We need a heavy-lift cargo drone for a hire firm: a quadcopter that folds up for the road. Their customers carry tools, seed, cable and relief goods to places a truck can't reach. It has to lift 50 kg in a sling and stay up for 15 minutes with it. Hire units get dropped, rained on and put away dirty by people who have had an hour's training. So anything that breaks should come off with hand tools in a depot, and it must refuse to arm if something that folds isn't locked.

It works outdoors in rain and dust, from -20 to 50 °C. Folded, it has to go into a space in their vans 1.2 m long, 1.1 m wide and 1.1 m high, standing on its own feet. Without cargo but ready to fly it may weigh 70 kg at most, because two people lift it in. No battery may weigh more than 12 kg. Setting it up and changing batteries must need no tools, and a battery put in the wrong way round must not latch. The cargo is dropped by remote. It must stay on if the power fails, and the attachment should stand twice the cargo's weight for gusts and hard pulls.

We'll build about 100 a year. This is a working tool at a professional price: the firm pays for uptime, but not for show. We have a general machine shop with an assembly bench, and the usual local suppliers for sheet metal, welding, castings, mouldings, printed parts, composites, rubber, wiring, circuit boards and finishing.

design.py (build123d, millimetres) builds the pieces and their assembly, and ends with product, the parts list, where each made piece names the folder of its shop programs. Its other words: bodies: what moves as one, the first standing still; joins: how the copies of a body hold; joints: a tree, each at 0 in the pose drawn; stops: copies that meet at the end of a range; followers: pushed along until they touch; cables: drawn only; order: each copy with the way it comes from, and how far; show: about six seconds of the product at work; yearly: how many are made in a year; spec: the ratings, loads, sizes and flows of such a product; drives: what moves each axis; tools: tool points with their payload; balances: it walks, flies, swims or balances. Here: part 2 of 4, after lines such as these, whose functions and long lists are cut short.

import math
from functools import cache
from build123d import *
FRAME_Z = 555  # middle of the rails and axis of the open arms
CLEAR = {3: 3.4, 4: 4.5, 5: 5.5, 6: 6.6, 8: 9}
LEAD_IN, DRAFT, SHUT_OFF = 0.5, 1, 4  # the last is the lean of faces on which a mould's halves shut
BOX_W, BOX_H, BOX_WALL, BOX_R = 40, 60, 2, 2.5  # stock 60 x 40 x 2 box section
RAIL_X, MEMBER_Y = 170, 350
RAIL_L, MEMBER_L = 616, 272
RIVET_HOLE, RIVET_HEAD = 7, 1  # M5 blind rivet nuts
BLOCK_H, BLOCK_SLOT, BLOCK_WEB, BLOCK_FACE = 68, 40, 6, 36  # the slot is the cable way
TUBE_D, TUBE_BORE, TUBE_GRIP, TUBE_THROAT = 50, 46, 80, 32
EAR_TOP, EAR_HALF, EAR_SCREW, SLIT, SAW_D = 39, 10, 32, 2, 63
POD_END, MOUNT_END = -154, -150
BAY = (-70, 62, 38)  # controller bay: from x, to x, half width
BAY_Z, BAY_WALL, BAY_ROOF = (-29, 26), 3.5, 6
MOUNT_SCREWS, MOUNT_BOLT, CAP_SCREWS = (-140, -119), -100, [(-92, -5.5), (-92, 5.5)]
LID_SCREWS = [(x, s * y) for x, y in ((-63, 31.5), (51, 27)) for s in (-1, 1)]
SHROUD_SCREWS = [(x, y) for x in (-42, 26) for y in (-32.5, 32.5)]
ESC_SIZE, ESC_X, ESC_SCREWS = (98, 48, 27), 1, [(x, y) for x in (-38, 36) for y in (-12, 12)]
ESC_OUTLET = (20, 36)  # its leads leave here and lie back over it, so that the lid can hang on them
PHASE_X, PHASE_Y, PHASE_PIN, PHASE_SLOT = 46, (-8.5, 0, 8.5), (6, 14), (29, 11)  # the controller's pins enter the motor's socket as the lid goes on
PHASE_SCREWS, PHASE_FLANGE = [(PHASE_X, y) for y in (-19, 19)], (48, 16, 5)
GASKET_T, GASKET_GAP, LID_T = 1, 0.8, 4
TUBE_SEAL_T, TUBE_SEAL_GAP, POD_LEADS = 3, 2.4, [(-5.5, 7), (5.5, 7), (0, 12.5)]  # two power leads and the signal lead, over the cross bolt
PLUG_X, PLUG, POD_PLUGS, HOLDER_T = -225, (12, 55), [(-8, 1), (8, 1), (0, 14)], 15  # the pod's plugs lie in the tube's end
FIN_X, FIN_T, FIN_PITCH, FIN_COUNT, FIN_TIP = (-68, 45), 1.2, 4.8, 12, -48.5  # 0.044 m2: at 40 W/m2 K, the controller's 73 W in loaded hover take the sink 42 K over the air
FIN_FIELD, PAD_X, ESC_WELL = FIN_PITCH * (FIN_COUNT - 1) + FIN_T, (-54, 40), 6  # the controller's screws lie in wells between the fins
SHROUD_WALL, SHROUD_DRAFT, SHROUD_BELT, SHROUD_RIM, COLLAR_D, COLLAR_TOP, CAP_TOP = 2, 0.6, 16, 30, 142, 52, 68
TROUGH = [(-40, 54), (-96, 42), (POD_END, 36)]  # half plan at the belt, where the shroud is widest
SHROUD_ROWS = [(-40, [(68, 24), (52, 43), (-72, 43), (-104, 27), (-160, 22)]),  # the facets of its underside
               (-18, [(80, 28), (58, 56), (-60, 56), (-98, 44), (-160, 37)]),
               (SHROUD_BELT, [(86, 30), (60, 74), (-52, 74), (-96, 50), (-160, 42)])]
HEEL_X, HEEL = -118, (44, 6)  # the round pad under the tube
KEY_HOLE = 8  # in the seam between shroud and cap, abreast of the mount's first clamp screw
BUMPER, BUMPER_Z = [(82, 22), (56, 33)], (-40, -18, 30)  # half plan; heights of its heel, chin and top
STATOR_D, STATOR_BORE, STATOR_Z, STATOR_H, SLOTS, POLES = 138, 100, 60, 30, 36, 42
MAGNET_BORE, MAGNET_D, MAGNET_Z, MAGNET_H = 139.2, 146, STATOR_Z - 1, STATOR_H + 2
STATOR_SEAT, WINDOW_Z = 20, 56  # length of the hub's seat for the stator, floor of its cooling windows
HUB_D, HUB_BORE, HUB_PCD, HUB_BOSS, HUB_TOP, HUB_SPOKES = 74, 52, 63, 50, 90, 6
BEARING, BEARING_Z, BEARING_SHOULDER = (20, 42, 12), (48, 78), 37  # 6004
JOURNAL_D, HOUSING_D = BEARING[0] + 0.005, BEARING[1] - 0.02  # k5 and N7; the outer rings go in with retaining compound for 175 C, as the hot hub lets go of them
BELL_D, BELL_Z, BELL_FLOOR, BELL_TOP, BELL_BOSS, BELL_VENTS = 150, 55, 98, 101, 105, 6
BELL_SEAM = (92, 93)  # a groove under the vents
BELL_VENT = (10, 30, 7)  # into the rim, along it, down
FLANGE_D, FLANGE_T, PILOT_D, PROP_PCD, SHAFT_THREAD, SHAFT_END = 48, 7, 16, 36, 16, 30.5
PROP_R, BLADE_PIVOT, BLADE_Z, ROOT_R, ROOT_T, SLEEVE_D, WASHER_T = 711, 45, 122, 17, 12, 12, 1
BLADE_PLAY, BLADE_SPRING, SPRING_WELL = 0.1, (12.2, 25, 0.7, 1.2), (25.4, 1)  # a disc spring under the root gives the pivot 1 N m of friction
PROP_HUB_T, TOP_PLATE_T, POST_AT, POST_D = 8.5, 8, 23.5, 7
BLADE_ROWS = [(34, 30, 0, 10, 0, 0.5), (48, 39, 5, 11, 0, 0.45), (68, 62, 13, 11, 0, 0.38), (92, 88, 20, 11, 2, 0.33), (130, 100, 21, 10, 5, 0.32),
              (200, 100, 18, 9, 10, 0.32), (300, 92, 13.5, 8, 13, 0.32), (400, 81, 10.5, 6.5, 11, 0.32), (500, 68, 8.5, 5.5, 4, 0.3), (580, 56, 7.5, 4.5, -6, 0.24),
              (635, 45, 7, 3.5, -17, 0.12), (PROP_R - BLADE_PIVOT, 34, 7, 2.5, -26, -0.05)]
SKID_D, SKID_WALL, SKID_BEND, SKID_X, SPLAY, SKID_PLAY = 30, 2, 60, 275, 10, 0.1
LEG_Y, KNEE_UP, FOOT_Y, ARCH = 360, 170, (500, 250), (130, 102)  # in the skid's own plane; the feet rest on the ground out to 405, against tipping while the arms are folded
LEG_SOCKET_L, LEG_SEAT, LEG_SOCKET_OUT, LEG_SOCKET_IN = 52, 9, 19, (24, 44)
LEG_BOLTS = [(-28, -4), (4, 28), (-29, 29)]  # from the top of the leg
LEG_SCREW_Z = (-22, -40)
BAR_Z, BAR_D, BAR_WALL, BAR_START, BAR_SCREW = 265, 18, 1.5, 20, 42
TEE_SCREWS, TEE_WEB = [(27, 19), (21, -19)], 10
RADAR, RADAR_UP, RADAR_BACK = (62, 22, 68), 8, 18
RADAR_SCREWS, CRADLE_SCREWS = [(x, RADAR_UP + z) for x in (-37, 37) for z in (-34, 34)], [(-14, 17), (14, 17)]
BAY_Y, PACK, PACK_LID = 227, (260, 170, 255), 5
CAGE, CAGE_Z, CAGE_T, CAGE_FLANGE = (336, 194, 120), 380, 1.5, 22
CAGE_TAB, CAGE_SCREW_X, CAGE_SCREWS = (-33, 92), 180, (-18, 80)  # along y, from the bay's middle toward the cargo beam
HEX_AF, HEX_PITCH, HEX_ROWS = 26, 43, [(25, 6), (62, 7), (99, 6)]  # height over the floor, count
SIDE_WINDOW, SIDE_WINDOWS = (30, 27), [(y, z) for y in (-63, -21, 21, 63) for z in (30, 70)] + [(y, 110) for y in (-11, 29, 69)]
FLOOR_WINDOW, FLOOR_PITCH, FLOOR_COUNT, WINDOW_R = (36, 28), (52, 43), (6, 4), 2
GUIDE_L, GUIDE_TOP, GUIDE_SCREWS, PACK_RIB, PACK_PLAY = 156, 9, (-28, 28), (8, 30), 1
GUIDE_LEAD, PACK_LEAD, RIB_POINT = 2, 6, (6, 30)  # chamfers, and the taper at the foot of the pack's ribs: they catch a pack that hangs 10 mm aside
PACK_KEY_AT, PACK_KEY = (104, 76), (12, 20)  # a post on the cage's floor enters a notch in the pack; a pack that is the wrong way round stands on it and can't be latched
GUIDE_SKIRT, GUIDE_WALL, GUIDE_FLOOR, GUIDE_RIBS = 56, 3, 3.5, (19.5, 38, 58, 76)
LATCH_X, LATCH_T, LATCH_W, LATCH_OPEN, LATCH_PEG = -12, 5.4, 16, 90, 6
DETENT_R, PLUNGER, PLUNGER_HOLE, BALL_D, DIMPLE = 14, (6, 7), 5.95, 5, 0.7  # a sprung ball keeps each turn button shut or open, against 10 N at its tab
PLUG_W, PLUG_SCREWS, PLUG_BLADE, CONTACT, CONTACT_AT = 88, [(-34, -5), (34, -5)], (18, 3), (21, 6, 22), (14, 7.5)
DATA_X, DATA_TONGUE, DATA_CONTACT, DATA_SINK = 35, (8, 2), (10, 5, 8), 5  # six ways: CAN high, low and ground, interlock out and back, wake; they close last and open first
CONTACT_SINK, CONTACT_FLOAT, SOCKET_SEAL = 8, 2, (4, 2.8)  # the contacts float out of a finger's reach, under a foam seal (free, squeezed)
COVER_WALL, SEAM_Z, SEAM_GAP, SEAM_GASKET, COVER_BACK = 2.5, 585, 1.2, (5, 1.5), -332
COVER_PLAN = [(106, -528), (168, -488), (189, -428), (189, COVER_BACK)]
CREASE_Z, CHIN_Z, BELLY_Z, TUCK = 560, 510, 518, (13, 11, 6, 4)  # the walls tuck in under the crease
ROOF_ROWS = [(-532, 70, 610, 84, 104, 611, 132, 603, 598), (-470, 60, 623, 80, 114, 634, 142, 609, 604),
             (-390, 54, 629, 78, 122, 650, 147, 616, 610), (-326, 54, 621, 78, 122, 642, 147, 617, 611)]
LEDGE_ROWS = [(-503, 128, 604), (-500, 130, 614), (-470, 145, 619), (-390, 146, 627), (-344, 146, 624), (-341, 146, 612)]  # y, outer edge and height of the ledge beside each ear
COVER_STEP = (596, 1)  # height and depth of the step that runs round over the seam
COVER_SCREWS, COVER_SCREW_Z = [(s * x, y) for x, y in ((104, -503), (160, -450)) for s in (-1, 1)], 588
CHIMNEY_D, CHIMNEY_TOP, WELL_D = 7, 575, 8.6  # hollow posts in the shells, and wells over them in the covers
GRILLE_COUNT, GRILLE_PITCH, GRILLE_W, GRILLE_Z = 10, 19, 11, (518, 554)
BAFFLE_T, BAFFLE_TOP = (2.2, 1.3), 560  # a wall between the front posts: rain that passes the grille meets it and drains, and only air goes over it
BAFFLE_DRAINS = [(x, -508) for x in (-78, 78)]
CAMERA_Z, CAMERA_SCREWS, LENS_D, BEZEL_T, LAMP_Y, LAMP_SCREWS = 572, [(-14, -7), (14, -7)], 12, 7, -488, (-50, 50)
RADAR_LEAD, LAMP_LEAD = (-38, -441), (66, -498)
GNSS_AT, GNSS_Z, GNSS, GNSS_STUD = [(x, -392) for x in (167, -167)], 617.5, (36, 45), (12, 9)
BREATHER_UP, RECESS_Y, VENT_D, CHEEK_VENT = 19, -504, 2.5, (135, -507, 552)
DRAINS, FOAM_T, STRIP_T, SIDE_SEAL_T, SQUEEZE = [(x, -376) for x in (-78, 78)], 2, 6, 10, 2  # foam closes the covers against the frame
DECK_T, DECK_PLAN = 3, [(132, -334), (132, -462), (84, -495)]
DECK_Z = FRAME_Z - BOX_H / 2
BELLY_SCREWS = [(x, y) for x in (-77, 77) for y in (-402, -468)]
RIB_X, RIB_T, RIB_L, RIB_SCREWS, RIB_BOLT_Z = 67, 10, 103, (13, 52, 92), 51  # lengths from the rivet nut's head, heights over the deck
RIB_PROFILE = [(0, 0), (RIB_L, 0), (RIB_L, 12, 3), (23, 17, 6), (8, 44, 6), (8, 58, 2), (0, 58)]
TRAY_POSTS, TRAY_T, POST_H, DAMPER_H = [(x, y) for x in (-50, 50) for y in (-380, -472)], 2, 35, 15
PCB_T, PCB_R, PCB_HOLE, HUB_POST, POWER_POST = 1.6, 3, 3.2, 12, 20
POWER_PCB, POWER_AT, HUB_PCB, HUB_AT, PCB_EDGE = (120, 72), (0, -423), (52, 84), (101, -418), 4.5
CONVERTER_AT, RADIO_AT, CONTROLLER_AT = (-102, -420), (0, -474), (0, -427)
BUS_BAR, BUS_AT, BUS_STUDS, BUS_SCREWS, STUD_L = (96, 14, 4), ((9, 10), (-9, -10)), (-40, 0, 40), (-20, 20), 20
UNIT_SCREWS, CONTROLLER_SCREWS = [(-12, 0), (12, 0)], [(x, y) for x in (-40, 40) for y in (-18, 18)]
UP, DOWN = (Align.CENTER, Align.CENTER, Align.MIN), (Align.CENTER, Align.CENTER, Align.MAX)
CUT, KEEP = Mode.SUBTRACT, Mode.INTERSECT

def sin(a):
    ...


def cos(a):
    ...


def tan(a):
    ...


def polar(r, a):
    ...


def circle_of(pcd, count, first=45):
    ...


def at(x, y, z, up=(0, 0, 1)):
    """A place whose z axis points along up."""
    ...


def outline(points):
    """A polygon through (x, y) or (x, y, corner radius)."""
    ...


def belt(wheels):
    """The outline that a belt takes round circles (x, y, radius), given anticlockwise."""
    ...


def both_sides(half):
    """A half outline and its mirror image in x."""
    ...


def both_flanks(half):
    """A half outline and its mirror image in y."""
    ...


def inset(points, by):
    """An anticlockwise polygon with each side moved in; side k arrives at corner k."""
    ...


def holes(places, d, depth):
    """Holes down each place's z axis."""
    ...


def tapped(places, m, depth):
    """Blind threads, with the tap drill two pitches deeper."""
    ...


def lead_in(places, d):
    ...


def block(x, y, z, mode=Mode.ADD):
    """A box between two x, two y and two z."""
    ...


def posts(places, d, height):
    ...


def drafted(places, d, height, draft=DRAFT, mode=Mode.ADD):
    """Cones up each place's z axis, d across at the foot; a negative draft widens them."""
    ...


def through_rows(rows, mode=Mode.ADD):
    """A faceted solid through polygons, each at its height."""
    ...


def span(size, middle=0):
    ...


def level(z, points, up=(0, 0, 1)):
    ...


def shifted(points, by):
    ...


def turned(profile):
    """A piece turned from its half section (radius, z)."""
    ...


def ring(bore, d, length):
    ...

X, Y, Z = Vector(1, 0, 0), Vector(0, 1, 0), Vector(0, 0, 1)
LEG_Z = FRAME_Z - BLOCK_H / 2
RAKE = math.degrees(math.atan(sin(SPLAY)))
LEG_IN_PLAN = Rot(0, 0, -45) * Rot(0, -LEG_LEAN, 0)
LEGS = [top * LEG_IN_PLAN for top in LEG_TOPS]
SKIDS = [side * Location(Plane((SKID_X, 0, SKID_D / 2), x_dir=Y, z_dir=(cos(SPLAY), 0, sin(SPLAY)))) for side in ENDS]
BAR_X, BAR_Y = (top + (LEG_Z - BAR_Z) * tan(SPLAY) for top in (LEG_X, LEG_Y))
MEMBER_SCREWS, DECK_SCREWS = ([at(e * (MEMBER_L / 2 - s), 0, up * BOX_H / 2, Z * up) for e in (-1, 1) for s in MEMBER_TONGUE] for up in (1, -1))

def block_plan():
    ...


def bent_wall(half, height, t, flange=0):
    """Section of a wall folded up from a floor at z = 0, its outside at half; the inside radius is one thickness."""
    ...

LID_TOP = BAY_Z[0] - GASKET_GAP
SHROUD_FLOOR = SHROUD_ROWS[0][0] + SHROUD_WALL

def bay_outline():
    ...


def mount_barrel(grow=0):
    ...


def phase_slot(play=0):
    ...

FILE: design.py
def make_pod_plug():
    """Both halves, mated."""
    r, length = PLUG[0] / 2, PLUG[1]
    return turned([(0, 0), (r - 1.5, 0), (r, 8), (r, length - 8), (r - 1.5, length), (0, length)])


def make_heat_sink():
    """The lid of the controller's bay."""
    base = LID_TOP - LID_T
    with BuildPart() as sink:
        extrude(Plane.XY.offset(base) * bay_outline(), LID_T)
        with BuildSketch(Plane.XY.offset(base)):
            with Locations((sum(FIN_X) / 2, 0)), GridLocations(0, FIN_PITCH, 1, FIN_COUNT):
                Rectangle(FIN_X[1] - FIN_X[0], FIN_T)
        extrude(amount=FIN_TIP - base)
        with BuildSketch(Plane.XY.offset(base)):  # pads for the shroud
            for s in (1, -1):
                with Locations((sum(PAD_X) / 2, s * (FIN_FIELD / 2 + BAY[2]) / 2)):
                    Rectangle(PAD_X[1] - PAD_X[0], BAY[2] - FIN_FIELD / 2)
        extrude(amount=SHROUD_FLOOR - base)
        holes(level(base, ESC_SCREWS), ESC_WELL, base - FIN_TIP)
        holes(level(LID_TOP, LID_SCREWS), CLEAR[4], LID_T)
        holes(level(LID_TOP, ESC_SCREWS), CLEAR[3], LID_T)
        tapped(level(SHROUD_FLOOR, SHROUD_SCREWS, -Z), 4, 5.2)
    return sink.part


def make_speed_controller():
    with BuildPart() as esc:
        Box(*ESC_SIZE, align=UP)
        fillet(esc.edges().filter_by(Axis.Z), 8)
        block([x - ESC_X for x in ESC_OUTLET], span(22), (ESC_SIZE[2], POD_LEADS[2][1] + 3.5 - LID_TOP))
        drafted(level(ESC_SIZE[2] + PHASE_PIN[1] - 1, [(PHASE_X - ESC_X, y) for y in PHASE_Y]), PHASE_PIN[0], 1, 45)
        posts(level(ESC_SIZE[2], [(PHASE_X - ESC_X, y) for y in PHASE_Y]), PHASE_PIN[0], PHASE_PIN[1] - 1)
        holes(level(0, shifted(ESC_SCREWS, (-ESC_X, 0)), -Z), 3, 8)
    return esc.part


def make_phase_socket():
    """It ends the stator's three leads, and closes its slot in the bay's roof."""
    mouth = LID_TOP + ESC_SIZE[2] + 1
    mouths = level(mouth, [(PHASE_X, y) for y in PHASE_Y], -Z)
    with BuildPart() as socket:
        with BuildSketch(Plane.XY.offset(BAY_Z[1])):
            with Locations((PHASE_X, 0)):
                SlotOverall(*PHASE_FLANGE[:2], rotation=90)
        extrude(amount=PHASE_FLANGE[2])
        extrude(phase_slot(0.2), mouth - BAY_Z[1])
        holes(mouths, PHASE_PIN[0], PHASE_PIN[1])
        lead_in(mouths, PHASE_PIN[0])
        holes(level(BAY_Z[1], PHASE_SCREWS, -Z), 3, PHASE_FLANGE[2])
    return socket.part


def shroud_body(wall=0):
    """Over the belt the outside leans in and the inside leans out."""
    floor, side, radius = SHROUD_ROWS[0][0], 1.15 * wall, COLLAR_D / 2 - 1.15 * wall
    lean, top = (-SHROUD_DRAFT, COLLAR_TOP + 1) if wall > 0 else (SHROUD_DRAFT, COLLAR_TOP)
    trough = inset(both_flanks(TROUGH), side)
    with BuildPart() as body:
        drafted([at(0, 0, SHROUD_BELT, -Z)], 2 * radius, SHROUD_BELT - floor, SHROUD_DRAFT)
        through_rows([(floor, inset(trough, (SHROUD_BELT - floor) * tan(SHROUD_DRAFT))), (SHROUD_BELT, trough)])
        through_rows([(z + wall * (z == floor), inset(both_flanks(half), side)) for z, half in SHROUD_ROWS], KEEP)
        drafted([at(HEEL_X, 0, floor + wall, -Z)], HEEL[0] - 2 * wall, HEEL[1], 20)
        drafted([at(0, 0, SHROUD_BELT)], 2 * radius, top - SHROUD_BELT, lean)
        through_rows([(SHROUD_BELT, trough), (top, inset(trough, (top - SHROUD_BELT) * tan(lean)))])
    return body.part


def tube_notch():
    with BuildPart() as notch:
        extrude(Plane.YZ.offset(POD_END - 4) * belt([(0, 0, TUBE_D / 2 + 0.5), (0, 60, TUBE_D / 2 + 3.5)]), 10)
    return notch.part


def pod_bumper():
    """Open underneath."""
    (heel, chin, top), plan, (nose, _) = BUMPER_Z, both_flanks(BUMPER), BUMPER[0]
    lean, roof = (SHROUD_BELT - heel) * tan(SHROUD_DRAFT), [14, 7, 0, 7]
    with BuildPart() as bumper:
        through_rows([(heel, inset(plan, lean)), (SHROUD_BELT, plan), (top, inset(plan, roof))])
        with BuildPart(mode=CUT):
            through_rows([(heel, inset(plan, 2)), (SHROUD_BELT - 1, inset(plan, 2 + lean)), (top - 2.5, inset(plan, [by + 1.5 for by in roof]))])
        with BuildSketch(Plane.XZ):
            add(outline([(nose - 22, heel), (nose + 5, heel), (nose + 5, chin), (nose - 4, chin)]))
        extrude(amount=COLLAR_D, both=True, mode=CUT)
    return bumper.part


def make_pod_shroud():
    with BuildPart() as shroud:
        add(shroud_body(-1))
        with BuildSketch(Plane.XZ):  # two ribs each side of the tube
            with Locations((-122, SHROUD_BELT), (-136, SHROUD_BELT)):
                add(outline(both_sides([(0.8, -28), (1.2, 0)])))
        extrude(amount=COLLAR_D, both=True, mode=KEEP)
        add([shroud_body(), pod_bumper()])
        add([shroud_body(SHROUD_WALL), tube_notch()], mode=CUT)
        with BuildSketch(Plane.XZ):  # the collar is open toward the arm, and has a notch each side
            add(outline([(POD_END - 1, SHROUD_RIM), (-46, SHROUD_RIM, 4), (-42, COLLAR_TOP + 1), (POD_END - 1, COLLAR_TOP + 1)]))
            add(belt([(0, COLLAR_TOP - 13, 5), (0, COLLAR_TOP + 5, 5.5)]))
            with Locations((MOUNT_SCREWS[0], EAR_SCREW)):
                Circle(KEY_HOLE / 2)
        extrude(amount=COLLAR_D, both=True, mode=CUT)
        with BuildSketch(Plane.XY.offset(SHROUD_FLOOR)):  # window for the fins, and the motor's air inlet
            with Locations((sum(FIN_X) / 2, 0)):
                RectangleRounded(FIN_X[1] - FIN_X[0] + 3, FIN_FIELD + 2, 1.5)
            with Locations((56, 0)):
                SlotOverall(36, 8, rotation=90)
        extrude(amount=-SHROUD_WALL, mode=CUT)
        holes(level(SHROUD_FLOOR, SHROUD_SCREWS) + level(SHROUD_FLOOR - HEEL[1], [(HEEL_X, 0)]), CLEAR[4], SHROUD_WALL)  # screws, and the pad's drain
    return shroud.part


def cap_body(wall, step):
    """step: the height of the cap's inboard half."""
    with BuildPart() as body:
        with BuildSketch(Plane.XY.offset(SHROUD_RIM + 0.3 - wall)):
            add(outline(inset(both_flanks([(-79, TROUGH[1][1]), *TROUGH[1:]]), wall)))
        with BuildSketch(Plane.XY.offset(CAP_TOP - wall)):
            add(outline(inset(both_flanks([(-82, 30), (-96, 30), (POD_END + 4, 24)]), wall)))
        loft(ruled=True)
        if step < CAP_TOP:
            block((POD_END - 1, -118 + wall), span(100), (step - wall, CAP_TOP + 1), CUT)
    return body.part


def make_pod_cap(step=CAP_TOP):
    with BuildPart() as cap:
        add(cap_body(0, step))
        add(cap_body(SHROUD_WALL, step), mode=CUT)
        block((POD_END, POD_END + SHROUD_WALL), span(TUBE_D), (10, SHROUD_RIM + 2))  # closes the shroud's notch over the tube
        holes([at(POD_END - 1, 0, 0, -X)], TUBE_D + 1, 5)
        holes([at(MOUNT_SCREWS[0], 50, EAR_SCREW, Y)], KEY_HOLE, 100)
        extrude(Plane.YZ.offset(BAY[0]) * mount_barrel(0.6), -16, mode=CUT)
        with BuildSketch(Plane.XY.offset(EAR_TOP)):
            add(belt([(*p, 4.5) for p in CAP_SCREWS]))
        extrude(amount=CAP_TOP - 1 - EAR_TOP)
        holes(level(CAP_TOP, CAP_SCREWS), CLEAR[4], CAP_TOP - EAR_TOP)
        if step < CAP_TOP:  # the loop by which a rear arm is pulled open
            with BuildSketch(Plane.XZ):
                add(outline([(-117, CAP_TOP), (-178, CAP_TOP, 6), (-178, 31, 6), (POD_END + 1, 31), (POD_END + 1, 36), (-172, 36, 3), (-172, CAP_TOP - 5, 3), (-117, CAP_TOP - 5)]))
            extrude(amount=9, both=True)
        else:
            for x in range(-144, -106, 8):  # grip ribs
                block(span(3, x), span(40), (CAP_TOP - 1, CAP_TOP + 1.5))
    return cap.part


def make_front_pod_cap():
    return make_pod_cap()


def make_rear_pod_cap():
    return make_pod_cap(EAR_TOP + 4)


# ---------------------------------------------------------------- motor and propeller
SEAT_R = STATOR_BORE / 2 - 0.03  # bond line
HUB_PROFILE = [(HUB_BORE / 2 + LEAD_IN, BAY_Z[1]), (HUB_D / 2, BAY_Z[1]), (HUB_D / 2, STATOR_Z - 3), (SEAT_R + 2, STATOR_Z - 3), (SEAT_R + 2, STATOR_Z), (SEAT_R, STATOR_Z),
               (SEAT_R, STATOR_Z + STATOR_SEAT - LEAD_IN), (SEAT_R - LEAD_IN, STATOR_Z + STATOR_SEAT), (HUB_BOSS / 2, STATOR_Z + STATOR_SEAT), (HUB_BOSS / 2, HUB_TOP), (HOUSING_D / 2 + LEAD_IN, HUB_TOP),
               (HOUSING_D / 2, HUB_TOP - LEAD_IN), (HOUSING_D / 2, BEARING_Z[1]), (BEARING_SHOULDER / 2, BEARING_Z[1]), (BEARING_SHOULDER / 2, BEARING_Z[0] + BEARING[2]),
               (HOUSING_D / 2, BEARING_Z[0] + BEARING[2]), (HOUSING_D / 2, BEARING_Z[0] + LEAD_IN), (HOUSING_D / 2 + LEAD_IN, BEARING_Z[0]), (HUB_BORE / 2, BEARING_Z[0]),
               (HUB_BORE / 2, BAY_Z[1] + LEAD_IN)]


def make_stator_hub():
    with BuildPart() as hub:
        add(turned(HUB_PROFILE))
        with BuildSketch(Plane.XY.offset(WINDOW_Z)):  # cooling windows between the spokes
            with PolarLocations(0, HUB_SPOKES):
                add(outline(both_flanks([(SEAT_R - 3, 7, 4.5), (39.5, 21.5, 4.5), (HUB_BOSS / 2 + 1, 11, 4.5)])))
        extrude(amount=30, mode=CUT)
        tapped(level(BAY_Z[1], circle_of(HUB_PCD, 4), -Z), 6, 12)
    return hub.part


FLANGE_Z = BELL_FLOOR - FLANGE_T
SHAFT_PITCH, SHAFT_NECK, SHAFT_RELIEF = 1.5, 13.6, (BEARING_Z[0] - 1, BEARING_Z[0] + 2)
SHAFT_PROFILE = [(0, SHAFT_END), (SHAFT_THREAD / 2 - 1, SHAFT_END), (SHAFT_THREAD / 2, SHAFT_END + 1), (SHAFT_THREAD / 2, SHAFT_RELIEF[0]), (SHAFT_NECK / 2, SHAFT_RELIEF[0]),
                 (SHAFT_NECK / 2, SHAFT_RELIEF[1]), (JOURNAL_D / 2 - LEAD_IN, SHAFT_RELIEF[1]), (JOURNAL_D / 2, SHAFT_RELIEF[1] + LEAD_IN), (JOURNAL_D / 2, HUB_TOP), (13, HUB_TOP),
                 (13, FLANGE_Z), (FLANGE_D / 2, FLANGE_Z), (FLANGE_D / 2, BELL_FLOOR), (PILOT_D / 2 - 0.015, BELL_FLOOR), (PILOT_D / 2 - 0.015, BELL_BOSS + 5),
                 (PILOT_D / 2 - 0.515, BELL_BOSS + 5.5), (0, BELL_BOSS + 5.5)]


def make_motor_shaft():
    with BuildPart() as shaft:
        add(turned(SHAFT_PROFILE))
        holes(level(BELL_FLOOR, circle_of(PROP_PCD, 4)), 6, FLANGE_T)
    return shaft.part


SPACER = (BEARING[0] + 0.2, 25, BEARING_Z[1] - BEARING_Z[0] - BEARING[2])


def make_bearing_spacer():
    return ring(*SPACER)


BELL_BORE = MAGNET_D / 2 + 0.03  # bond line
BELL_PROFILE = [(PILOT_D / 2 + LEAD_IN, BELL_FLOOR), (BELL_BORE - 1.5, BELL_FLOOR), (BELL_BORE - 1.5, MAGNET_Z + MAGNET_H), (BELL_BORE, MAGNET_Z + MAGNET_H), (BELL_BORE, BELL_Z + LEAD_IN),
                (BELL_BORE + LEAD_IN, BELL_Z), (BELL_D / 2, BELL_Z), *((BELL_D / 2 - by, BELL_SEAM[k]) for k, by in ((0, 0), (0, 0.4), (1, 0.4), (1, 0))),
                (BELL_D / 2, BELL_TOP - 2), (BELL_D / 2 - 2, BELL_TOP), (42, BELL_TOP), (30, BELL_BOSS), (PILOT_D / 2, BELL_BOSS),
                (PILOT_D / 2, BELL_FLOOR + LEAD_IN)]


def make_rotor_bell():
    with BuildPart() as bell:
        add(turned(BELL_PROFILE))
        with BuildSketch(Plane.XY.offset(BELL_TOP - BELL_VENT[2])):  # the rim's vents pump the cooling air out
            with PolarLocations(BELL_D / 2, BELL_VENTS):
                RectangleRounded(2 * BELL_VENT[0], BELL_VENT[1], 4.5)
        extrude(amount=10, mode=CUT)
        holes(level(BELL_BOSS, circle_of(PROP_PCD, 4)), CLEAR[6], BELL_BOSS - BELL_FLOOR)
    return bell.part


def make_stator():
    with BuildPart() as stator:
        with BuildSketch():
            Circle(STATOR_D / 2)
            Circle(STATOR_BORE / 2, mode=CUT)
            with PolarLocations(STATOR_D / 2, SLOTS, 180 / SLOTS):  # slot mouths
                Rectangle(26, 1.6, mode=CUT)
        extrude(amount=STATOR_H)
        with BuildSketch(Plane.XY.offset(-5)):  # end turns of the coils
            with PolarLocations(STATOR_D / 2 - 9, SLOTS):
                Rectangle(13, 7.6)
        extrude(amount=STATOR_H + 10)
    return stator.part


def make_magnet_ring():
    with BuildPart() as magnets:
        with BuildSketch():
            Circle(MAGNET_D / 2)
            Circle(MAGNET_BORE / 2, mode=CUT)
            with PolarLocations(MAGNET_BORE / 2, POLES):
                Rectangle(4, 1.6, mode=CUT)
        extrude(amount=MAGNET_H)
    return magnets.part


PLATE_Z = BLADE_Z + ROOT_T / 2 + WASHER_T
ROOT_SEAT = PLATE_Z - ROOT_T - 2 * WASHER_T - BLADE_PLAY
SLEEVE_Z = ROOT_SEAT - SPRING_WELL[1]
STOP_POSTS = [(sx * POST_AT, sy * POST_AT) for sx, sy in ((1, 1), (-1, 1), (-1, -1), (1, -1))]
BLADE_PIVOTS = [(BLADE_PIVOT, 0), (-BLADE_PIVOT, 0)]
BLADE_SWING = round(math.degrees(math.atan2(POST_AT, POST_AT - BLADE_PIVOT) - math.asin((ROOT_R + POST_D / 2) / math.dist(STOP_POSTS[0], BLADE_PIVOTS[0]))) - 0.05, 1)


def make_propeller_hub():
    a, b, c, d = ((*p, POST_D / 2) for p in STOP_POSTS)
    with BuildPart() as hub:
        extrude(Plane.XY.offset(BELL_BOSS) * belt([(*BLADE_PIVOTS[0], ROOT_R), a, b, (*BLADE_PIVOTS[1], ROOT_R), c, d]), PROP_HUB_T)
        posts(level(BELL_BOSS, BLADE_PIVOTS), 2 * ROOT_R - 2, ROOT_SEAT - BELL_BOSS)
        holes(level(ROOT_SEAT, BLADE_PIVOTS), *SPRING_WELL)
        posts(level(BELL_BOSS, STOP_POSTS), POST_D, PLATE_Z - 1 - BELL_BOSS)
        holes(level(PLATE_Z, BLADE_PIVOTS), 8, PLATE_Z - BELL_BOSS)
        holes(level(PLATE_Z, circle_of(PROP_PCD, 4)), CLEAR[6], PLATE_Z - BELL_BOSS)
        holes([at(0, 0, PLATE_Z)], PILOT_D, PLATE_Z - BELL_BOSS)
        lead_in([at(0, 0, BELL_BOSS, -Z)], PILOT_D)
    return hub.part


def make_top_plate():
    with BuildPart() as plate:
        with BuildSketch():
            add(belt([(*BLADE_PIVOTS[0], ROOT_R - 1), (0, 8, 14), (*BLADE_PIVOTS[1], ROOT_R - 1), (0, -8, 14)]))
            SlotOverall(44, 20, mode=CUT)
        extrude(amount=TOP_PLATE_T)
        holes(level(TOP_PLATE_T, BLADE_PIVOTS), 8.4, TOP_PLATE_T)
    return plate.part


SLEEVE = (8.2, SLEEVE_D - 0.05, PLATE_Z - SLEEVE_Z)


def make_blade_sleeve():
    return ring(*SLEEVE)


def aerofoil(x, chord, angle, thick, rise, ahead, hand):
    """A cambered section with a round nose and a trailing edge 1 mm thick."""
    camber = min(angle / 7, 1) * 0.04 * chord
    sides = []
    for s in (1, -1):
        poles = [(ahead * chord, 0), (ahead * chord, s * 0.62 * thick), ((ahead - 0.45) * chord, 1.6 * camber + s * 0.68 * thick), ((ahead - 1) * chord, s * 0.5)]
        sides.append([(x, hand * (along * cos(angle) - up * sin(angle)), rise + along * sin(angle) + up * cos(angle)) for along, up in poles])
    return Face(Wire([Edge.make_bezier(*sides[0][::-1]), Edge.make_bezier(*sides[1]), Edge.make_line(sides[1][-1], sides[0][-1])]))

def make_blade(hand):
    """hand: 1 lifts when it turns anticlockwise, seen from above."""
    with BuildPart() as blade:
        loft([aerofoil(*row, hand) for row in BLADE_ROWS])
        with BuildSketch():
            add(belt([(0, 0, ROOT_R), (35, -ROOT_R, 0), (35, ROOT_R, 0)]))
        extrude(amount=ROOT_T / 2, both=True)
        holes([at(0, 0, ROOT_T)], SLEEVE_D, 2 * ROOT_T)
    return blade.part


# ---------------------------------------------------------------- landing gear
LEG_UP = (LEG_Z - SKID_D / 2) / cos(SPLAY)
SKID_HALF = [(LEG_Y + LEG_SEAT * sin(RAKE), LEG_UP - LEG_SEAT * cos(RAKE)), (LEG_Y + (LEG_UP - KNEE_UP) * tan(RAKE), KNEE_UP), (FOOT_Y[0], 0), (FOOT_Y[1], 0), ARCH]
SKID_PATH = both_sides(SKID_HALF)
LEG_SCREWS = [at(*polar(LEG_SOCKET_OUT, a), z, (*polar(1, a), 0)) for a, z in zip((45, -45), LEG_SCREW_Z)]
SKID_HOLES = [SKIDS[0].inverse() * LEGS[k] * screw for k in (0, 3) for screw in LEG_SCREWS]


def make_skid():
    with BuildPart() as skid:
        with BuildLine() as path:
            FilletPolyline(*SKID_PATH, radius=SKID_BEND)
        with BuildSketch(Plane(SKID_PATH[0], z_dir=Vector(SKID_PATH[1]) - Vector(SKID_PATH[0]))):
            Circle(SKID_D / 2)
            Circle(SKID_D / 2 - SKID_WALL, mode=CUT)
        sweep(path=path.wire())
        holes(SKID_HOLES, CLEAR[5], 2 * LEG_SOCKET_OUT)
    return skid.part


def make_leg_socket():
    """z runs up the leg."""
    with BuildPart() as socket:
        for z, back in zip((-LEG_SOCKET_L, 16), LEG_SOCKET_IN):
            with BuildSketch(Plane.XY.offset(z)):
                add(Rot(0, 0, 45) * outline([(LEG_SOCKET_OUT, -LEG_SOCKET_OUT, 14), (LEG_SOCKET_OUT, back, 8), (-back, back, 8), (-back, -LEG_SOCKET_OUT, 8)]))
        loft(ruled=True)
        split(bisect_by=Plane(LEG_IN_PLAN.inverse()), keep=Keep.BOTTOM)
        holes([at(0, 0, -LEG_SOCKET_L, -Z)], SKID_D + SKID_PLAY, LEG_SOCKET_L - LEG_SEAT)
        lead_in([at(0, 0, -LEG_SOCKET_L, -Z)], SKID_D + SKID_PLAY)
        tapped([LEG_IN_PLAN.inverse() * at(x, y, 0) for x, y in LEG_BOLTS], 6, 12)
        holes(LEG_SCREWS, CLEAR[5], LEG_SOCKET_OUT)
        holes(LEG_SCREWS, 5, 60)
    return socket.part


BAR_L = 2 * (BAR_X - BAR_START)
BAR_HOLES = [at(s * (BAR_X - BAR_SCREW), -BAR_D / 2, 0, -Y) for s in (1, -1)]


def make_crossbar():
    with BuildPart() as bar:
        with BuildSketch(Plane.YZ):
            Circle(BAR_D / 2)
            Circle(BAR_D / 2 - BAR_WALL, mode=CUT)
        extrude(amount=BAR_L / 2, both=True)
        holes(BAR_HOLES, CLEAR[4], BAR_D)
    return bar.part


def make_tee_clamp():
    """x runs along the crossbar."""
    leg = Rot(0, RAKE, 0)
    with BuildPart() as tee:
        with Locations(leg):
            Cylinder(SKID_D / 2 + 3, 58)
        posts([at(0, 0, 0, X)], BAR_D + 6, 52)
        with BuildSketch(Plane.XZ):
            add(outline([(5, -27), (26, -27, 5), (38, -8), (40, 8), (32, 26, 5), (12, 26)]))
        extrude(amount=TEE_WEB / 2, both=True)
        posts([at(BAR_SCREW, -BAR_D / 2 - 3.5, 0, Y)], 11, BAR_D + 7)
        with Locations(leg):
            Cylinder(SKID_D / 2 + 0.05, 80, mode=CUT)
        holes([at(52, 0, 0, X)], BAR_D + 0.1, 52 - BAR_START)
        block((0, 60), span(1.5), span(80), CUT)
        holes([at(x, 20, z, Y) for x, z in [*TEE_SCREWS, (BAR_SCREW, 0)]], CLEAR[4], 40)
    return tee.part


def make_radar_cradle():
    with BuildPart() as cradle:
        with BuildSketch(Plane.XZ.offset(RADAR_BACK)):
            with Locations((0, RADAR_UP)):
                RectangleRounded(86, 80, 6)
        extrude(amount=-4)
        with BuildSketch(Plane.YZ):
            Circle(BAR_D / 2 + 3.5)
            add(outline(both_flanks([(-RADAR_BACK + 2, 10), (0, 10), (0, TEE_WEB / 2), (23, TEE_WEB / 2, 2)])))
            Circle(BAR_D / 2 + 0.05, mode=CUT)
        extrude(amount=24, both=True)
        block(span(50), (0, 30), span(1.5), CUT)
        holes(level(TEE_WEB, CRADLE_SCREWS), CLEAR[4], 2 * TEE_WEB)
        holes([at(x, -RADAR_BACK, z, -Y) for x, z in RADAR_SCREWS], CLEAR[4], 4)
    return cradle.part


def make_radar_frame():
    with BuildPart() as frame:
        with BuildSketch(Plane.XZ.offset(RADAR_BACK)):
            with Locations((0, RADAR_UP)):
                Rectangle(78, 74)
            with Locations(*RADAR_SCREWS):
                Circle(6)
        extrude(amount=RADAR[1] + 2)
        block(span(RADAR[0] + 0.6), (-RADAR_BACK, -RADAR_BACK - RADAR[1]), span(RADAR[2] + 0.6, RADAR_UP), CUT)
        block(span(RADAR[0] - 4), (0, -60), span(RADAR[2] - 4, RADAR_UP), CUT)
        block((-45, -20), (-RADAR_BACK, -RADAR_BACK - 8), span(6, 12), CUT)  # the lead's way in
        holes([at(x, -RADAR_BACK, z, Y) for x, z in RADAR_SCREWS], CLEAR[4], 30)
    return frame.part


def make_radar():
    with BuildPart() as radar:
        block(span(RADAR[0]), (-RADAR_BACK, -RADAR_BACK - RADAR[1]), span(RADAR[2], RADAR_UP))
        block(span(RADAR[0] - 5), (-RADAR_BACK, -RADAR_BACK - RADAR[1] - 3), span(RADAR[2] - 5, RADAR_UP))
    return radar.part


# ---------------------------------------------------------------- battery bays
CAGE_TOP = FRAME_Z - BOX_H / 2 - RIVET_HEAD - CAGE_Z
HEXAGONS = [(HEX_PITCH * (k - (count - 1) / 2), z) for z, count in HEX_ROWS for k in range(count)]


def make_battery_cage():
    t, (length, width, height) = CAGE_T, CAGE
    with BuildPart() as cage:
        Box(length - 4 * t, width - 4 * t, t, align=UP)
        for a in (0, 180):
            extrude(Rot(0, 0, a) * (Plane.XZ * bent_wall(length / 2, height, t)), width / 2 - 3 * t, both=True)
            extrude(Pos(0, sum(CAGE_TAB) / 2) * Rot(0, 0, a) * (Plane.XZ * bent_wall(length / 2, CAGE_TOP, t, CAGE_FLANGE)), (CAGE_TAB[1] - CAGE_TAB[0]) / 2, both=True)
            extrude(Rot(0, 0, a) * (Plane.YZ * bent_wall(width / 2, height, t)), length / 2 - 3 * t, both=True)
        with BuildSketch(Plane.XZ):
            with Locations(*HEXAGONS):
                RegularPolygon(HEX_AF / 2, 6, major_radius=False, rotation=90)
        extrude(amount=width, both=True, mode=CUT)
        with BuildSketch(Plane.YZ):
            with Locations(*SIDE_WINDOWS):
                RectangleRounded(*SIDE_WINDOW, WINDOW_R)
        extrude(amount=length, both=True, mode=CUT)
        with BuildSketch():
            with GridLocations(*FLOOR_PITCH, *FLOOR_COUNT):
                RectangleRounded(*FLOOR_WINDOW, WINDOW_R)
        extrude(amount=t, mode=CUT)
        holes([at(s * CAGE_SCREW_X, y, CAGE_TOP) for s in (1, -1) for y in CAGE_SCREWS] + level(t, [PACK_KEY_AT]), CLEAR[5], t)
    return cage.part


GUIDE_FACE = PACK[0] / 2 + PACK_PLAY - RAIL_X


def guide_line(z, back=0):
    """Half plan of the face that guides the pack, at a height, from the end to the groove's floor."""
    by = (z + GUIDE_SKIRT) * tan(DRAFT) + back
    x, y = GUIDE_FACE + by, PACK_RIB[1] / 2 + PACK_PLAY + by
    return [(x, GUIDE_L / 2 + z * tan(SHUT_OFF)), (x, y), (x + PACK_RIB[0], y)]


def make_battery_guide():
    """It saddles the rail; the pack's rib runs down its groove."""
    rail, wall = BOX_W / 2, GUIDE_LEAD + 2.5
    plan = both_flanks([(rail, GUIDE_L / 2), *guide_line(0)])
    with BuildPart() as guide:
        through_rows([(0, plan), (GUIDE_TOP, inset(plan, [0.5, 0.5, *[GUIDE_LEAD] * 5, 0.5]))])
        through_rows([(z, both_flanks(guide_line(z, GUIDE_WALL)[::-1] + guide_line(z))) for z in (-GUIDE_SKIRT, 0)])
        for s in (1, -1):
            for y in GUIDE_RIBS[1:3]:  # ribs prop the skirt on the rail
                through_rows([(z, shifted(both_flanks([(-rail + z * tan(DRAFT), 1.2 + z * tan(DRAFT) / 2), (GUIDE_FACE + 2, 1.2 + z * tan(DRAFT) / 2)]), (0, s * y))) for z in (-30, 0)])
            for k, (a, b) in enumerate(zip(GUIDE_RIBS, GUIDE_RIBS[1:])):  # a pocket for the screw, and windows over the rail's screws
                x = (GUIDE_FACE + wall, rail - 3)
                with BuildSketch(Plane.XY.offset(GUIDE_TOP)):
                    with Locations((sum(x) / 2, s * (a + b) / 2)):
                        RectangleRounded(x[1] - x[0], b - a - 2.5, 2)
                extrude(amount=GUIDE_FLOOR * (k == 0) - GUIDE_TOP, taper=2 * DRAFT, mode=CUT)
        with BuildSketch(Plane.XY.offset(GUIDE_TOP)):  # pocket round the latch's boss
            x = (GUIDE_FACE + PACK_RIB[0] + wall, rail - 3)
            with Locations((sum(x) / 2, 0)):
                RectangleRounded(x[1] - x[0], 2 * GUIDE_RIBS[0] - 2.5, 2)
        extrude(amount=GUIDE_FLOOR - GUIDE_TOP, taper=2 * DRAFT, mode=CUT)
        drafted(level(GUIDE_TOP, [(LATCH_X, 0), (LATCH_X + DETENT_R, 0)], -Z), 11, GUIDE_TOP - 1, -2 * DRAFT)
        peg = (LATCH_W + LATCH_PEG) / 2 + 0.05
        drafted([at(LATCH_X - peg, peg, 1)], LATCH_PEG + 2 * (GUIDE_TOP - 1) * tan(DRAFT), GUIDE_TOP + 3)  # the latch's stop, shut and open, cored and tied to the wall
        through_rows([(z, shifted(both_flanks([(0, half), (-4.5, half)]), (LATCH_X - peg, peg))) for z, half in ((1, 2.7), (GUIDE_TOP, 2.5))])
        drafted([at(LATCH_X - peg, peg, 0)], 3.2, GUIDE_TOP + 1, mode=CUT)
        holes([at(0, y, GUIDE_TOP) for y in GUIDE_SCREWS], CLEAR[5], GUIDE_TOP)
        holes([at(0, y, 0, -Z) for y in GUIDE_SCREWS], 10.6, RIVET_HEAD)
        holes([at(LATCH_X, 0, GUIDE_TOP)], 5, GUIDE_TOP)
        holes([at(LATCH_X + DETENT_R, 0, GUIDE_TOP)], PLUNGER_HOLE, PLUNGER[1])
    return guide.part


def make_battery_latch():
    """A turn button over the top of the pack's rib"""
    reach = LATCH_X - GUIDE_FACE
    with BuildPart() as latch:
        with BuildSketch():
            Circle(DETENT_R + 5)
            Rectangle(reach, reach, align=(Align.MIN, Align.MAX), mode=KEEP)
            SlotOverall(2 * reach, LATCH_W)
        extrude(amount=LATCH_T)
        block((9, reach - 2), span(4), (LATCH_T, LATCH_T + 6))
        holes([at(0, 0, LATCH_T)], 5.3, LATCH_T)
        with Locations(*((*polar(DETENT_R, a), DIMPLE - BALL_D / 2) for a in (0, -LATCH_OPEN))):
            Sphere(BALL_D / 2, mode=CUT)
    return latch.part


def make_plunger_case():
    r, length = PLUNGER[0] / 2, PLUNGER[1]
    return turned([(0, -length), (r, -length), (r, 0), (BALL_D / 2 + 0.05, 0), (BALL_D / 2 + 0.05, 0.5 - length), (0, 0.5 - length)])


def make_plunger_ball():
    with BuildPart() as ball:
        Sphere(BALL_D / 2)
    return ball.part


def make_pack_key():
    r, height = PACK_KEY[0] / 2, PACK_KEY[1]
    return turned([(2.5, 0), (r, 0), (r, height - 1), (r - 1, height), (2.5, height)])


PLUG_TOP = FRAME_Z + 15
PLUG_Y = MEMBER_Y - BOX_W / 2 - RIVET_HEAD
CONTACT_Z, DATA_Z = (PLUG_TOP - FRAME_Z - sink for sink in (CONTACT_SINK, DATA_SINK))
# The ways into a socket: x, the pack's blade or tongue, its contact, the contact's top, and how far the blade enters it
SOCKET_WAYS = [*((s * CONTACT_AT[0], PLUG_BLADE, CONTACT, CONTACT_Z, 16) for s in (1, -1)), (DATA_X, DATA_TONGUE, DATA_CONTACT, DATA_Z, 5.5)]


def make_battery_pack():
    w, d, h = PACK
    floor = CAGE_Z + CAGE_T
    with BuildPart() as pack:
        Box(w, d, h, align=UP)
        fillet(pack.edges().filter_by(Axis.Z), 10)
        chamfer(pack.edges().group_by(Axis.Z)[-1], 3)
        chamfer(pack.edges().group_by(Axis.Z)[0], PACK_LEAD)
        with BuildSketch(Plane.XY.offset(h - PACK_LID)):  # the lid's seam
            Rectangle(w, d)
            RectangleRounded(w - 1.6, d - 1.6, 9.2, mode=CUT)
        extrude(amount=1, mode=CUT)
        rib = both_flanks([(w / 2 + PACK_RIB[0], PACK_RIB[1] / 2), (-w / 2 - PACK_RIB[0], PACK_RIB[1] / 2)])
        through_rows([(PACK_LEAD, both_flanks([(w / 2 - 1, RIB_POINT[0] / 2), (1 - w / 2, RIB_POINT[0] / 2)])), (PACK_LEAD + RIB_POINT[1], rib), (FRAME_Z + BOX_H / 2 + GUIDE_TOP - 0.2 - floor, rib)])
        block(span(PACK_KEY[0] + 8, PACK_KEY_AT[0]), (PACK_KEY_AT[1] - PACK_KEY[0], d), (0, PACK_KEY[1] + 2), CUT)
        plug = PLUG_TOP + SOCKET_SEAL[1] - floor
        block(span(PLUG_W), (BAY_Y - PLUG_Y + 1, 0), (plug, plug + 30))  # plug, with its two blades and its data tongue
        for x, (wide, thick), _, top, enters in SOCKET_WAYS:
            blade, tip = shifted(both_sides([(wide / 2, -thick / 2), (wide / 2, thick / 2)]), (x, BAY_Y - PLUG_Y + CONTACT_AT[1])), FRAME_Z + top - enters - floor
            through_rows([(tip, inset(blade, thick / 3)), (tip + thick, blade), (plug + 1, blade)])
        for s in (1, -1):
            for e in (1, -1):  # strap anchors
                block(span(30, s * (w / 2 - 13)), span(20, e * (d / 2 - 8)), (h - 28, h + 4))
                holes([at(s * w / 2, e * 40, h - 9, X * s), at(s * 70, e * d / 2, h - 9, Y * e)], 6, 1.5)  # the lid's sunk screws
        with BuildSketch(Plane.YZ.offset(w / 2 - 25), Plane.YZ.offset(1 - w / 2)):  # strap handles
            with Locations((0, h)):
                Ellipse(d / 2 - 5, 55)
                Ellipse(d / 2 - 8, 52, mode=CUT)
                Rectangle(d, 60, align=(Align.CENTER, Align.MAX), mode=CUT)
        extrude(amount=24)
    return pack.part


def make_battery_socket():
    """Origin on the rivet nuts' heads, at the height of the rails' middle."""
    with BuildPart() as socket:
        block(span(PLUG_W), (0, 15), (CONTACT_Z - CONTACT[2] - 4, PLUG_TOP - FRAME_Z))
        for x, blade, contact, top, _ in SOCKET_WAYS:
            block(span(contact[0] + 2 * CONTACT_FLOAT, x), span(contact[1] + 2 * CONTACT_FLOAT, CONTACT_AT[1]), (top - contact[2], top), CUT)
            block(span(blade[0] + 2 * CONTACT_FLOAT, x), span(blade[1] + 2 * CONTACT_FLOAT, CONTACT_AT[1]), (top, PLUG_TOP - FRAME_Z), CUT)
            holes([at(x, CONTACT_AT[1], top)], 3, 40)  # drain
        holes([at(x, 15, z, Y) for x, z in PLUG_SCREWS], CLEAR[5], 15)
        holes([at(x, 15, z, Y) for x, z in PLUG_SCREWS], 11, 10)
        with Locations((0, 15, -10)), GridLocations(8, 0, 7, 1):  # grooves in its face
            Box(4, 2, 16, mode=CUT)
    return socket.part


def make_battery_contact(size=CONTACT, blade=PLUG_BLADE):
    with BuildPart() as contact:
        Box(*size, align=DOWN)
        Box(size[0], blade[1] + 0.06, size[2] - 2, align=DOWN, mode=CUT)
        with BuildSketch(Plane.YZ):  # lead-in
            add(outline(both_sides([(blade[1] / 2, -blade[1]), (size[1] / 2 - 0.2, 0)])))
        extrude(amount=size[0], both=True, mode=CUT)
    return contact.part


def make_socket_seal():
    with BuildPart() as seal:
        Box(PLUG_W, 15, SOCKET_SEAL[0], align=UP)
        for x, (wide, thick), *_ in SOCKET_WAYS:
            block(span(wide + 2 * CONTACT_FLOAT, x), span(thick + 2 * CONTACT_FLOAT), (0, SOCKET_SEAL[0]), CUT)
    return seal.part


# ---------------------------------------------------------------- covers
COVER_OUTLINE = both_sides(COVER_PLAN)
NOSE_Y = COVER_PLAN[0][1]
CREASE_IN, COVER_FOOT = (SEAM_Z - CREASE_Z) * tan(DRAFT), SEAM_Z + SEAM_GAP
CHIN_SLOPE = math.degrees(math.atan((TUCK[0] - CREASE_IN) / (CREASE_Z - CHIN_Z)))
FILTER = (184, 42, 3)
TAIL_VENTS = [at(x, RECESS_Y - 2, 545, -Y) for x in (-20, 20)] + [at(s * CHEEK_VENT[0], CHEEK_VENT[1] - 2, CHEEK_VENT[2], -Y) for s in (-1, 1)]  # under the recess's roof, and under each cheek's crease
FILTER_PLACE = Pos(0, NOSE_Y + CREASE_IN + COVER_WALL, CREASE_Z) * Rot(CHIN_SLOPE - 90, 0, 0) * Pos(0, FILTER[1] / 2 + 4, 0)
CAMERA_PLACE = Pos(0, NOSE_Y, SEAM_Z) * Rot(DRAFT - 90, 0, 0) * Pos(0, SEAM_Z - CAMERA_Z, 0)  # on the nose's face: z inward, y down
BACK_WALL = Pos(0, COVER_BACK, COVER_FOOT) * Rot(90 + DRAFT, 0, 0)  # on the cover's face toward the bay: z inward, y up


def belly_body(nose, wall=0):
    tuck = [*TUCK, 0, *TUCK[:0:-1]]
    with BuildPart() as body:
        through_rows([(z, inset(COVER_OUTLINE, [b + wall for b in by])) for z, by in ((CHIN_Z, tuck), (CREASE_Z, [CREASE_IN] * 8), (SEAM_Z + wall, [-wall * tan(DRAFT)] * 8))])
        with BuildSketch(Plane.XZ):
            add(outline(both_sides([(88, CHIN_Z + wall), (117, BELLY_Z + wall), (200, BELLY_Z + wall), (200, 700)])))
        extrude(amount=600, mode=KEEP)
        if not nose:  # the tail's recess
            extrude(Pos(0, wall + RECESS_Y, CHIN_Z) * Rot(90 + DRAFT, 0, 0) * outline(both_sides([(58 + wall, -5), (41 + wall, 57 + wall)])), 40, mode=CUT)
        drafted(level(CHIMNEY_TOP + 6 * wall, COVER_SCREWS, -Z), CHIMNEY_D + 1.4 * wall, 90, -DRAFT, CUT)
    return body.part


def frame_plan(rear):
    """What the end member and the corner blocks take up, with 1 mm to spare."""
    (_, front), (x, y), (inner, _) = block_plan()[0], block_plan()[-2], block_plan()[-1]
    return both_sides([(RAIL_X + x - 1, rear), (RAIL_X + x - 1, y - MEMBER_Y - 1), (RAIL_X + inner - 1, front - MEMBER_Y - 1.5), (220, front - MEMBER_Y - 1.5), (220, -290)])


SHELL_BACK, SHELL_FLARE, COVER_NOTCH = -362, 3, FRAME_Z + BLOCK_H / 2 + SEAM_GAP


def shell_opening():
    with BuildPart() as opening:
        through_rows([(CHIN_Z - 2, frame_plan(SHELL_BACK)), (SEAM_Z + 2, inset(frame_plan(SHELL_BACK), -SHELL_FLARE))])
    return opening.part


def nose_openings():
    with BuildPart() as openings:
        with BuildSketch(Plane.XZ.offset(500)):
            with Locations((0, sum(GRILLE_Z) / 2)), GridLocations(GRILLE_PITCH, 0, GRILLE_COUNT, 1):
                RectangleRounded(GRILLE_W, GRILLE_Z[1] - GRILLE_Z[0], 1.5)
            with Locations((0, CAMERA_Z)):
                Circle(LENS_D / 2 + 0.3)
            with Locations(*((x, CAMERA_Z - y) for x, y in CAMERA_SCREWS)):
                Circle(CLEAR[3] / 2)
        extrude(amount=40)
        add(belly_body(True, COVER_WALL + 1), mode=CUT)
    return openings.part


def grille_baffle():
    x, y = COVER_SCREWS[1]
    with BuildPart() as baffle:
        through_rows([(z, both_sides([(x, y - t / 2), (x, y + t / 2)])) for z, t in zip((CHIN_Z, BAFFLE_TOP), BAFFLE_T)])
        add(belly_body(True, 1), mode=KEEP)
    return baffle.part


def make_belly_shell(nose):
    with BuildPart() as shell:
        add(belly_body(nose))
        add([belly_body(nose, COVER_WALL), shell_opening()], mode=CUT)
        holes(level(SEAM_Z, COVER_SCREWS), 5, SEAM_Z - CHIMNEY_TOP)
        drafted(level(CHIN_Z + 1, BELLY_SCREWS), 10, DECK_Z - DECK_T - CHIN_Z - 1, 2 * DRAFT)
        holes(level(DECK_Z, BELLY_SCREWS), CLEAR[4], DECK_Z - CHIN_Z)
        holes(level(CHIN_Z + COVER_WALL, DRAINS), 4, COVER_WALL)
        if nose:
            add(nose_openings(), mode=CUT)
            add(grille_baffle())
            holes(level(CHIN_Z + COVER_WALL, BAFFLE_DRAINS), 4, COVER_WALL)
            holes(level(CHIN_Z + COVER_WALL, [(x, LAMP_Y) for x in LAMP_SCREWS]), CLEAR[3], COVER_WALL)
            holes(level(CHIN_Z + COVER_WALL, [RADAR_LEAD, LAMP_LEAD]), 5, COVER_WALL)
    return shell.part


def make_nose_shell():
    return make_belly_shell(True)


def make_tail_shell():
    with BuildPart() as shell:
        add(make_belly_shell(False))
        holes(TAIL_VENTS, VENT_D, 3 * COVER_WALL)
    return shell.part


def make_camera_bezel():
    with BuildPart() as bezel:
        plan = both_sides([(22, -20), (26, -12), (5, 12)])
        through_rows([(-BEZEL_T, inset(plan, 1.5)), (0, plan)])
        block(span(60), (-30, CAMERA_Z - SEAM_Z + 0.5), (-0.5, 0), CUT)  # clears the top cover
        holes([at(0, 0, 0)], LENS_D + 0.6, BEZEL_T)
        holes(level(0, CAMERA_SCREWS), 4, 5.5)
    return bezel.part


def cover_body(wall=0):
    drop = 1.25 * wall
    with BuildPart() as body:
        for y, trough_x, trough, ear_in, ear_out, ear, shoulder_x, shoulder, edge in ROOF_ROWS:
            with BuildSketch(Plane.XZ.offset(-y)):
                add(outline(both_sides([(trough_x, trough - drop), (ear_in, ear - drop), (ear_out, ear - drop), (shoulder_x, shoulder - drop), (200, edge - drop), (200, SEAM_Z - 10)])))
        loft(ruled=True)
        for (y, x, top), inward in zip(LEDGE_ROWS, (1, 1, 0, 0, -1, -1)):
            with BuildSketch(Plane.XZ.offset(-y - wall * inward)):
                add(outline([(108, SEAM_Z), (x + 3 - wall, SEAM_Z), (x - wall, top - wall), (108, top - wall)]))
        mirror(loft(ruled=True), Plane.YZ)
        step, depth = COVER_STEP[0] - COVER_FOOT - wall / 2, COVER_STEP[1]
        through_rows([(COVER_FOOT + up, inset(COVER_OUTLINE, [wall + up * tan(DRAFT) + by * (side != 4) for side in range(8)])) for up, by in ((-wall, 0), (step, 0), (step + depth, depth), (100, depth))], KEEP)
    return body.part


def cover_notches():
    """They clear the corner blocks."""
    with BuildPart() as notches:
        through_rows([(SEAM_Z - 1, inset(frame_plan(-300), -0.3)), (COVER_NOTCH, frame_plan(-300))])
    return notches.part


def cover_marks():
    """Grooves, a scoop and three breathers in the wall toward the bay."""
    with BuildPart() as marks:
        with BuildSketch(Plane(BACK_WALL).offset(-3)):
            with Locations((-97, 34), (97, 34)):
                SlotOverall(30, 7, rotation=90)
            add(outline(both_sides([(56, 10, 6), (69, 30, 3)])))
        extrude(amount=4)
        posts([at(x, COVER_BACK + 2, COVER_FOOT + BREATHER_UP, -Y) for x in (-32, 0, 32)], 7, COVER_WALL + 3.5)
    return marks.part


def antenna_seats(wall=0):
    with BuildPart() as seats:
        drafted(level(GNSS_Z - wall, GNSS_AT, -Z), GNSS[0] + 2 - 2 * wall, 12, -2 * DRAFT)
    return seats.part


def make_top_cover():
    with BuildPart() as cover:
        add([cover_body(), antenna_seats()])
        with BuildPart(mode=CUT):
            add([cover_body(COVER_WALL), antenna_seats(COVER_WALL)])
            drafted(level(SEAM_Z - 2, COVER_SCREWS), WELL_D + 3.4, 80, -DRAFT, CUT)
        posts(level(SEAM_Z, COVER_SCREWS), WELL_D + 2, 2)  # these set the gasket's squeeze
        drafted(level(COVER_SCREW_Z, COVER_SCREWS), WELL_D, 80, -DRAFT, CUT)
        holes(level(COVER_SCREW_Z, COVER_SCREWS), CLEAR[4], COVER_SCREW_Z - SEAM_Z)
        holes(level(GNSS_Z, GNSS_AT), GNSS_STUD[0] + 0.2, COVER_WALL)
        add([cover_notches(), cover_marks()], mode=CUT)
    return cover.part


def make_cover_gasket():
    with BuildPart() as gasket:
        with BuildSketch():
            add(outline(COVER_OUTLINE))
            add([outline(inset(COVER_OUTLINE, SEAM_GASKET[0])), outline(inset(frame_plan(SHELL_BACK), -SHELL_FLARE))], mode=CUT)
        extrude(amount=SEAM_GASKET[1])
    return gasket.part


def foam(points, thickness):
    with BuildPart() as pad:
        with BuildSketch():
            add(outline(points))
        extrude(amount=thickness)
    return pad.part


def foam_strip(length, width, thickness):
    return foam(both_sides([(length / 2, -width / 2), (length / 2, width / 2)]), thickness)


def make_grille_filter():
    return foam_strip(*FILTER)


def make_breather_filter():
    return foam_strip(84, 16, FILTER[2])


def make_back_seal():
    """On the end member, under the cover's back wall."""
    return foam_strip(MEMBER_L, STRIP_T, FOAM_T)


def make_block_seal():
    """On a corner block, over its pocket and bolts and under the cover's corner."""
    (_, front), *_, back, side, inner = block_plan()
    return foam([side, inner, (22, front), (30, -38), (30, 27), (-29, 27), back], FOAM_T)


def make_belly_seal():
    """Squeezed between the deck and the shell's floor, by less at its thin ends; y is its height."""
    floor, deck, end = COVER_WALL - SQUEEZE, DECK_Z - DECK_T, BELLY_Z + COVER_WALL - 0.6
    return foam(both_sides([(87, CHIN_Z + floor - deck), (116, end - deck), (DECK_PLAN[0][0], end - deck), (DECK_PLAN[0][0], 0.4), (116, 0.4), (87, SQUEEZE / 2)]), STRIP_T)


def make_side_seal():
    """On a corner block's front face, up to the cover gasket, and squeezed by the shell's wall; y is its height."""
    wall, low, high = COVER_PLAN[-1][0] - COVER_WALL - RAIL_X + SQUEEZE, -BLOCK_H / 2, SEAM_Z - FRAME_Z
    edge = [(wall - TUCK[-1], low), (wall - CREASE_IN, CREASE_Z - FRAME_Z), (wall, high)]
    return foam(edge + shifted(edge[::-1], (-STRIP_T - 1, 0)), SIDE_SEAL_T)


BLOCK_WINDOW = [Vector(p) for p in block_plan()[3:5]]


def make_corner_bung():
    """It shuts a corner block's cable way against the battery bay."""
    return foam_strip(round((BLOCK_WINDOW[1] - BLOCK_WINDOW[0]).length), BLOCK_SLOT + 2, STRIP_T)


# ---------------------------------------------------------------- equipment
def pcb_screws(size):
    return [(sx * (size[0] / 2 - PCB_EDGE), sy * (size[1] / 2 - PCB_EDGE)) for sx in (-1, 1) for sy in (-1, 1)]


POWER_SCREWS, HUB_SCREWS = shifted(pcb_screws(POWER_PCB), POWER_AT), shifted(pcb_screws(HUB_PCB), HUB_AT)
PCB_SCREWS = POWER_SCREWS + HUB_SCREWS
BUS_HOLES = [(x + along, y) for x, y in BUS_AT for along in BUS_SCREWS]
DECK_UNIT_SCREWS = shifted(UNIT_SCREWS, CONVERTER_AT) + shifted(UNIT_SCREWS, RADIO_AT)
TRAY_UNIT_SCREWS = shifted(CONTROLLER_SCREWS, CONTROLLER_AT)
TRAY_Z = DECK_Z + POST_H + DAMPER_H
RIB_Y = -MEMBER_Y - BOX_W / 2 - RIVET_HEAD
DECK_RIB_SCREWS = [(x, RIB_Y - along) for x in (-RIB_X, RIB_X) for along in RIB_SCREWS]
RIB_TAPS, RIB_TAP_DEPTH, RIB_BOLT = [at(along, 0, RIB_T / 2, -Y) for along in RIB_SCREWS], 8, at(0, RIB_BOLT_Z, RIB_T / 2, -X)
STANDOFF_D, CLINCH_HOLE = 4.2, 5.4


def make_deck():
    with BuildPart() as deck:
        with BuildSketch():
            add(outline(both_sides([(x, y, 5) for x, y in DECK_PLAN])))
            with Locations(POWER_AT):
                RectangleRounded(92, 52, 8, mode=CUT)
            with Locations(HUB_AT):
                RectangleRounded(30, 56, 8, mode=CUT)
            with Locations((0, -MEMBER_Y)):
                RectangleRounded(160, 16, 6, mode=CUT)
        extrude(amount=DECK_T)
        holes([at(p.position.X, -MEMBER_Y, DECK_T) for p in DECK_SCREWS], CLEAR[6], DECK_T)
        holes(level(DECK_T, BELLY_SCREWS + TRAY_POSTS), CLINCH_HOLE, DECK_T)
        holes(level(DECK_T, PCB_SCREWS), STANDOFF_D, DECK_T)
        holes(level(DECK_T, DECK_UNIT_SCREWS), CLEAR[3], DECK_T)
        holes(level(DECK_T, DECK_RIB_SCREWS), CLEAR[4], DECK_T)
    return deck.part


def make_deck_rib():
    """x runs along the deck, y up."""
    with BuildPart() as rib:
        with BuildSketch():
            add(outline(RIB_PROFILE))
        extrude(amount=RIB_T)
        tapped(RIB_TAPS, 4, RIB_TAP_DEPTH)
        holes([RIB_BOLT], CLEAR[5], RIB_T)
    return rib.part


def make_avionics_tray():
    (x, back), front = TRAY_POSTS[-2], TRAY_POSTS[-1][1]
    with BuildPart() as tray:
        with BuildSketch():
            add(outline(both_sides([(x + 8, back + 8, 8), (x + 8, front - 8, 8)])))
            with Locations(CONTROLLER_AT):
                RectangleRounded(60, 30, 6, mode=CUT)
        extrude(amount=TRAY_T)
        holes(level(TRAY_T, TRAY_POSTS), CLEAR[4], TRAY_T)
        holes(level(TRAY_T, TRAY_UNIT_SCREWS), CLEAR[3], TRAY_T)
    return tray.part


def bare_board(size, more=()):
    with BuildPart() as board:
        with BuildSketch():
            RectangleRounded(*size, PCB_R)
        extrude(amount=PCB_T)
        holes(level(PCB_T, [*pcb_screws(size), *more]), PCB_HOLE, PCB_T)
    return board.part


def make_power_board():
    return bare_board(POWER_PCB, BUS_HOLES)
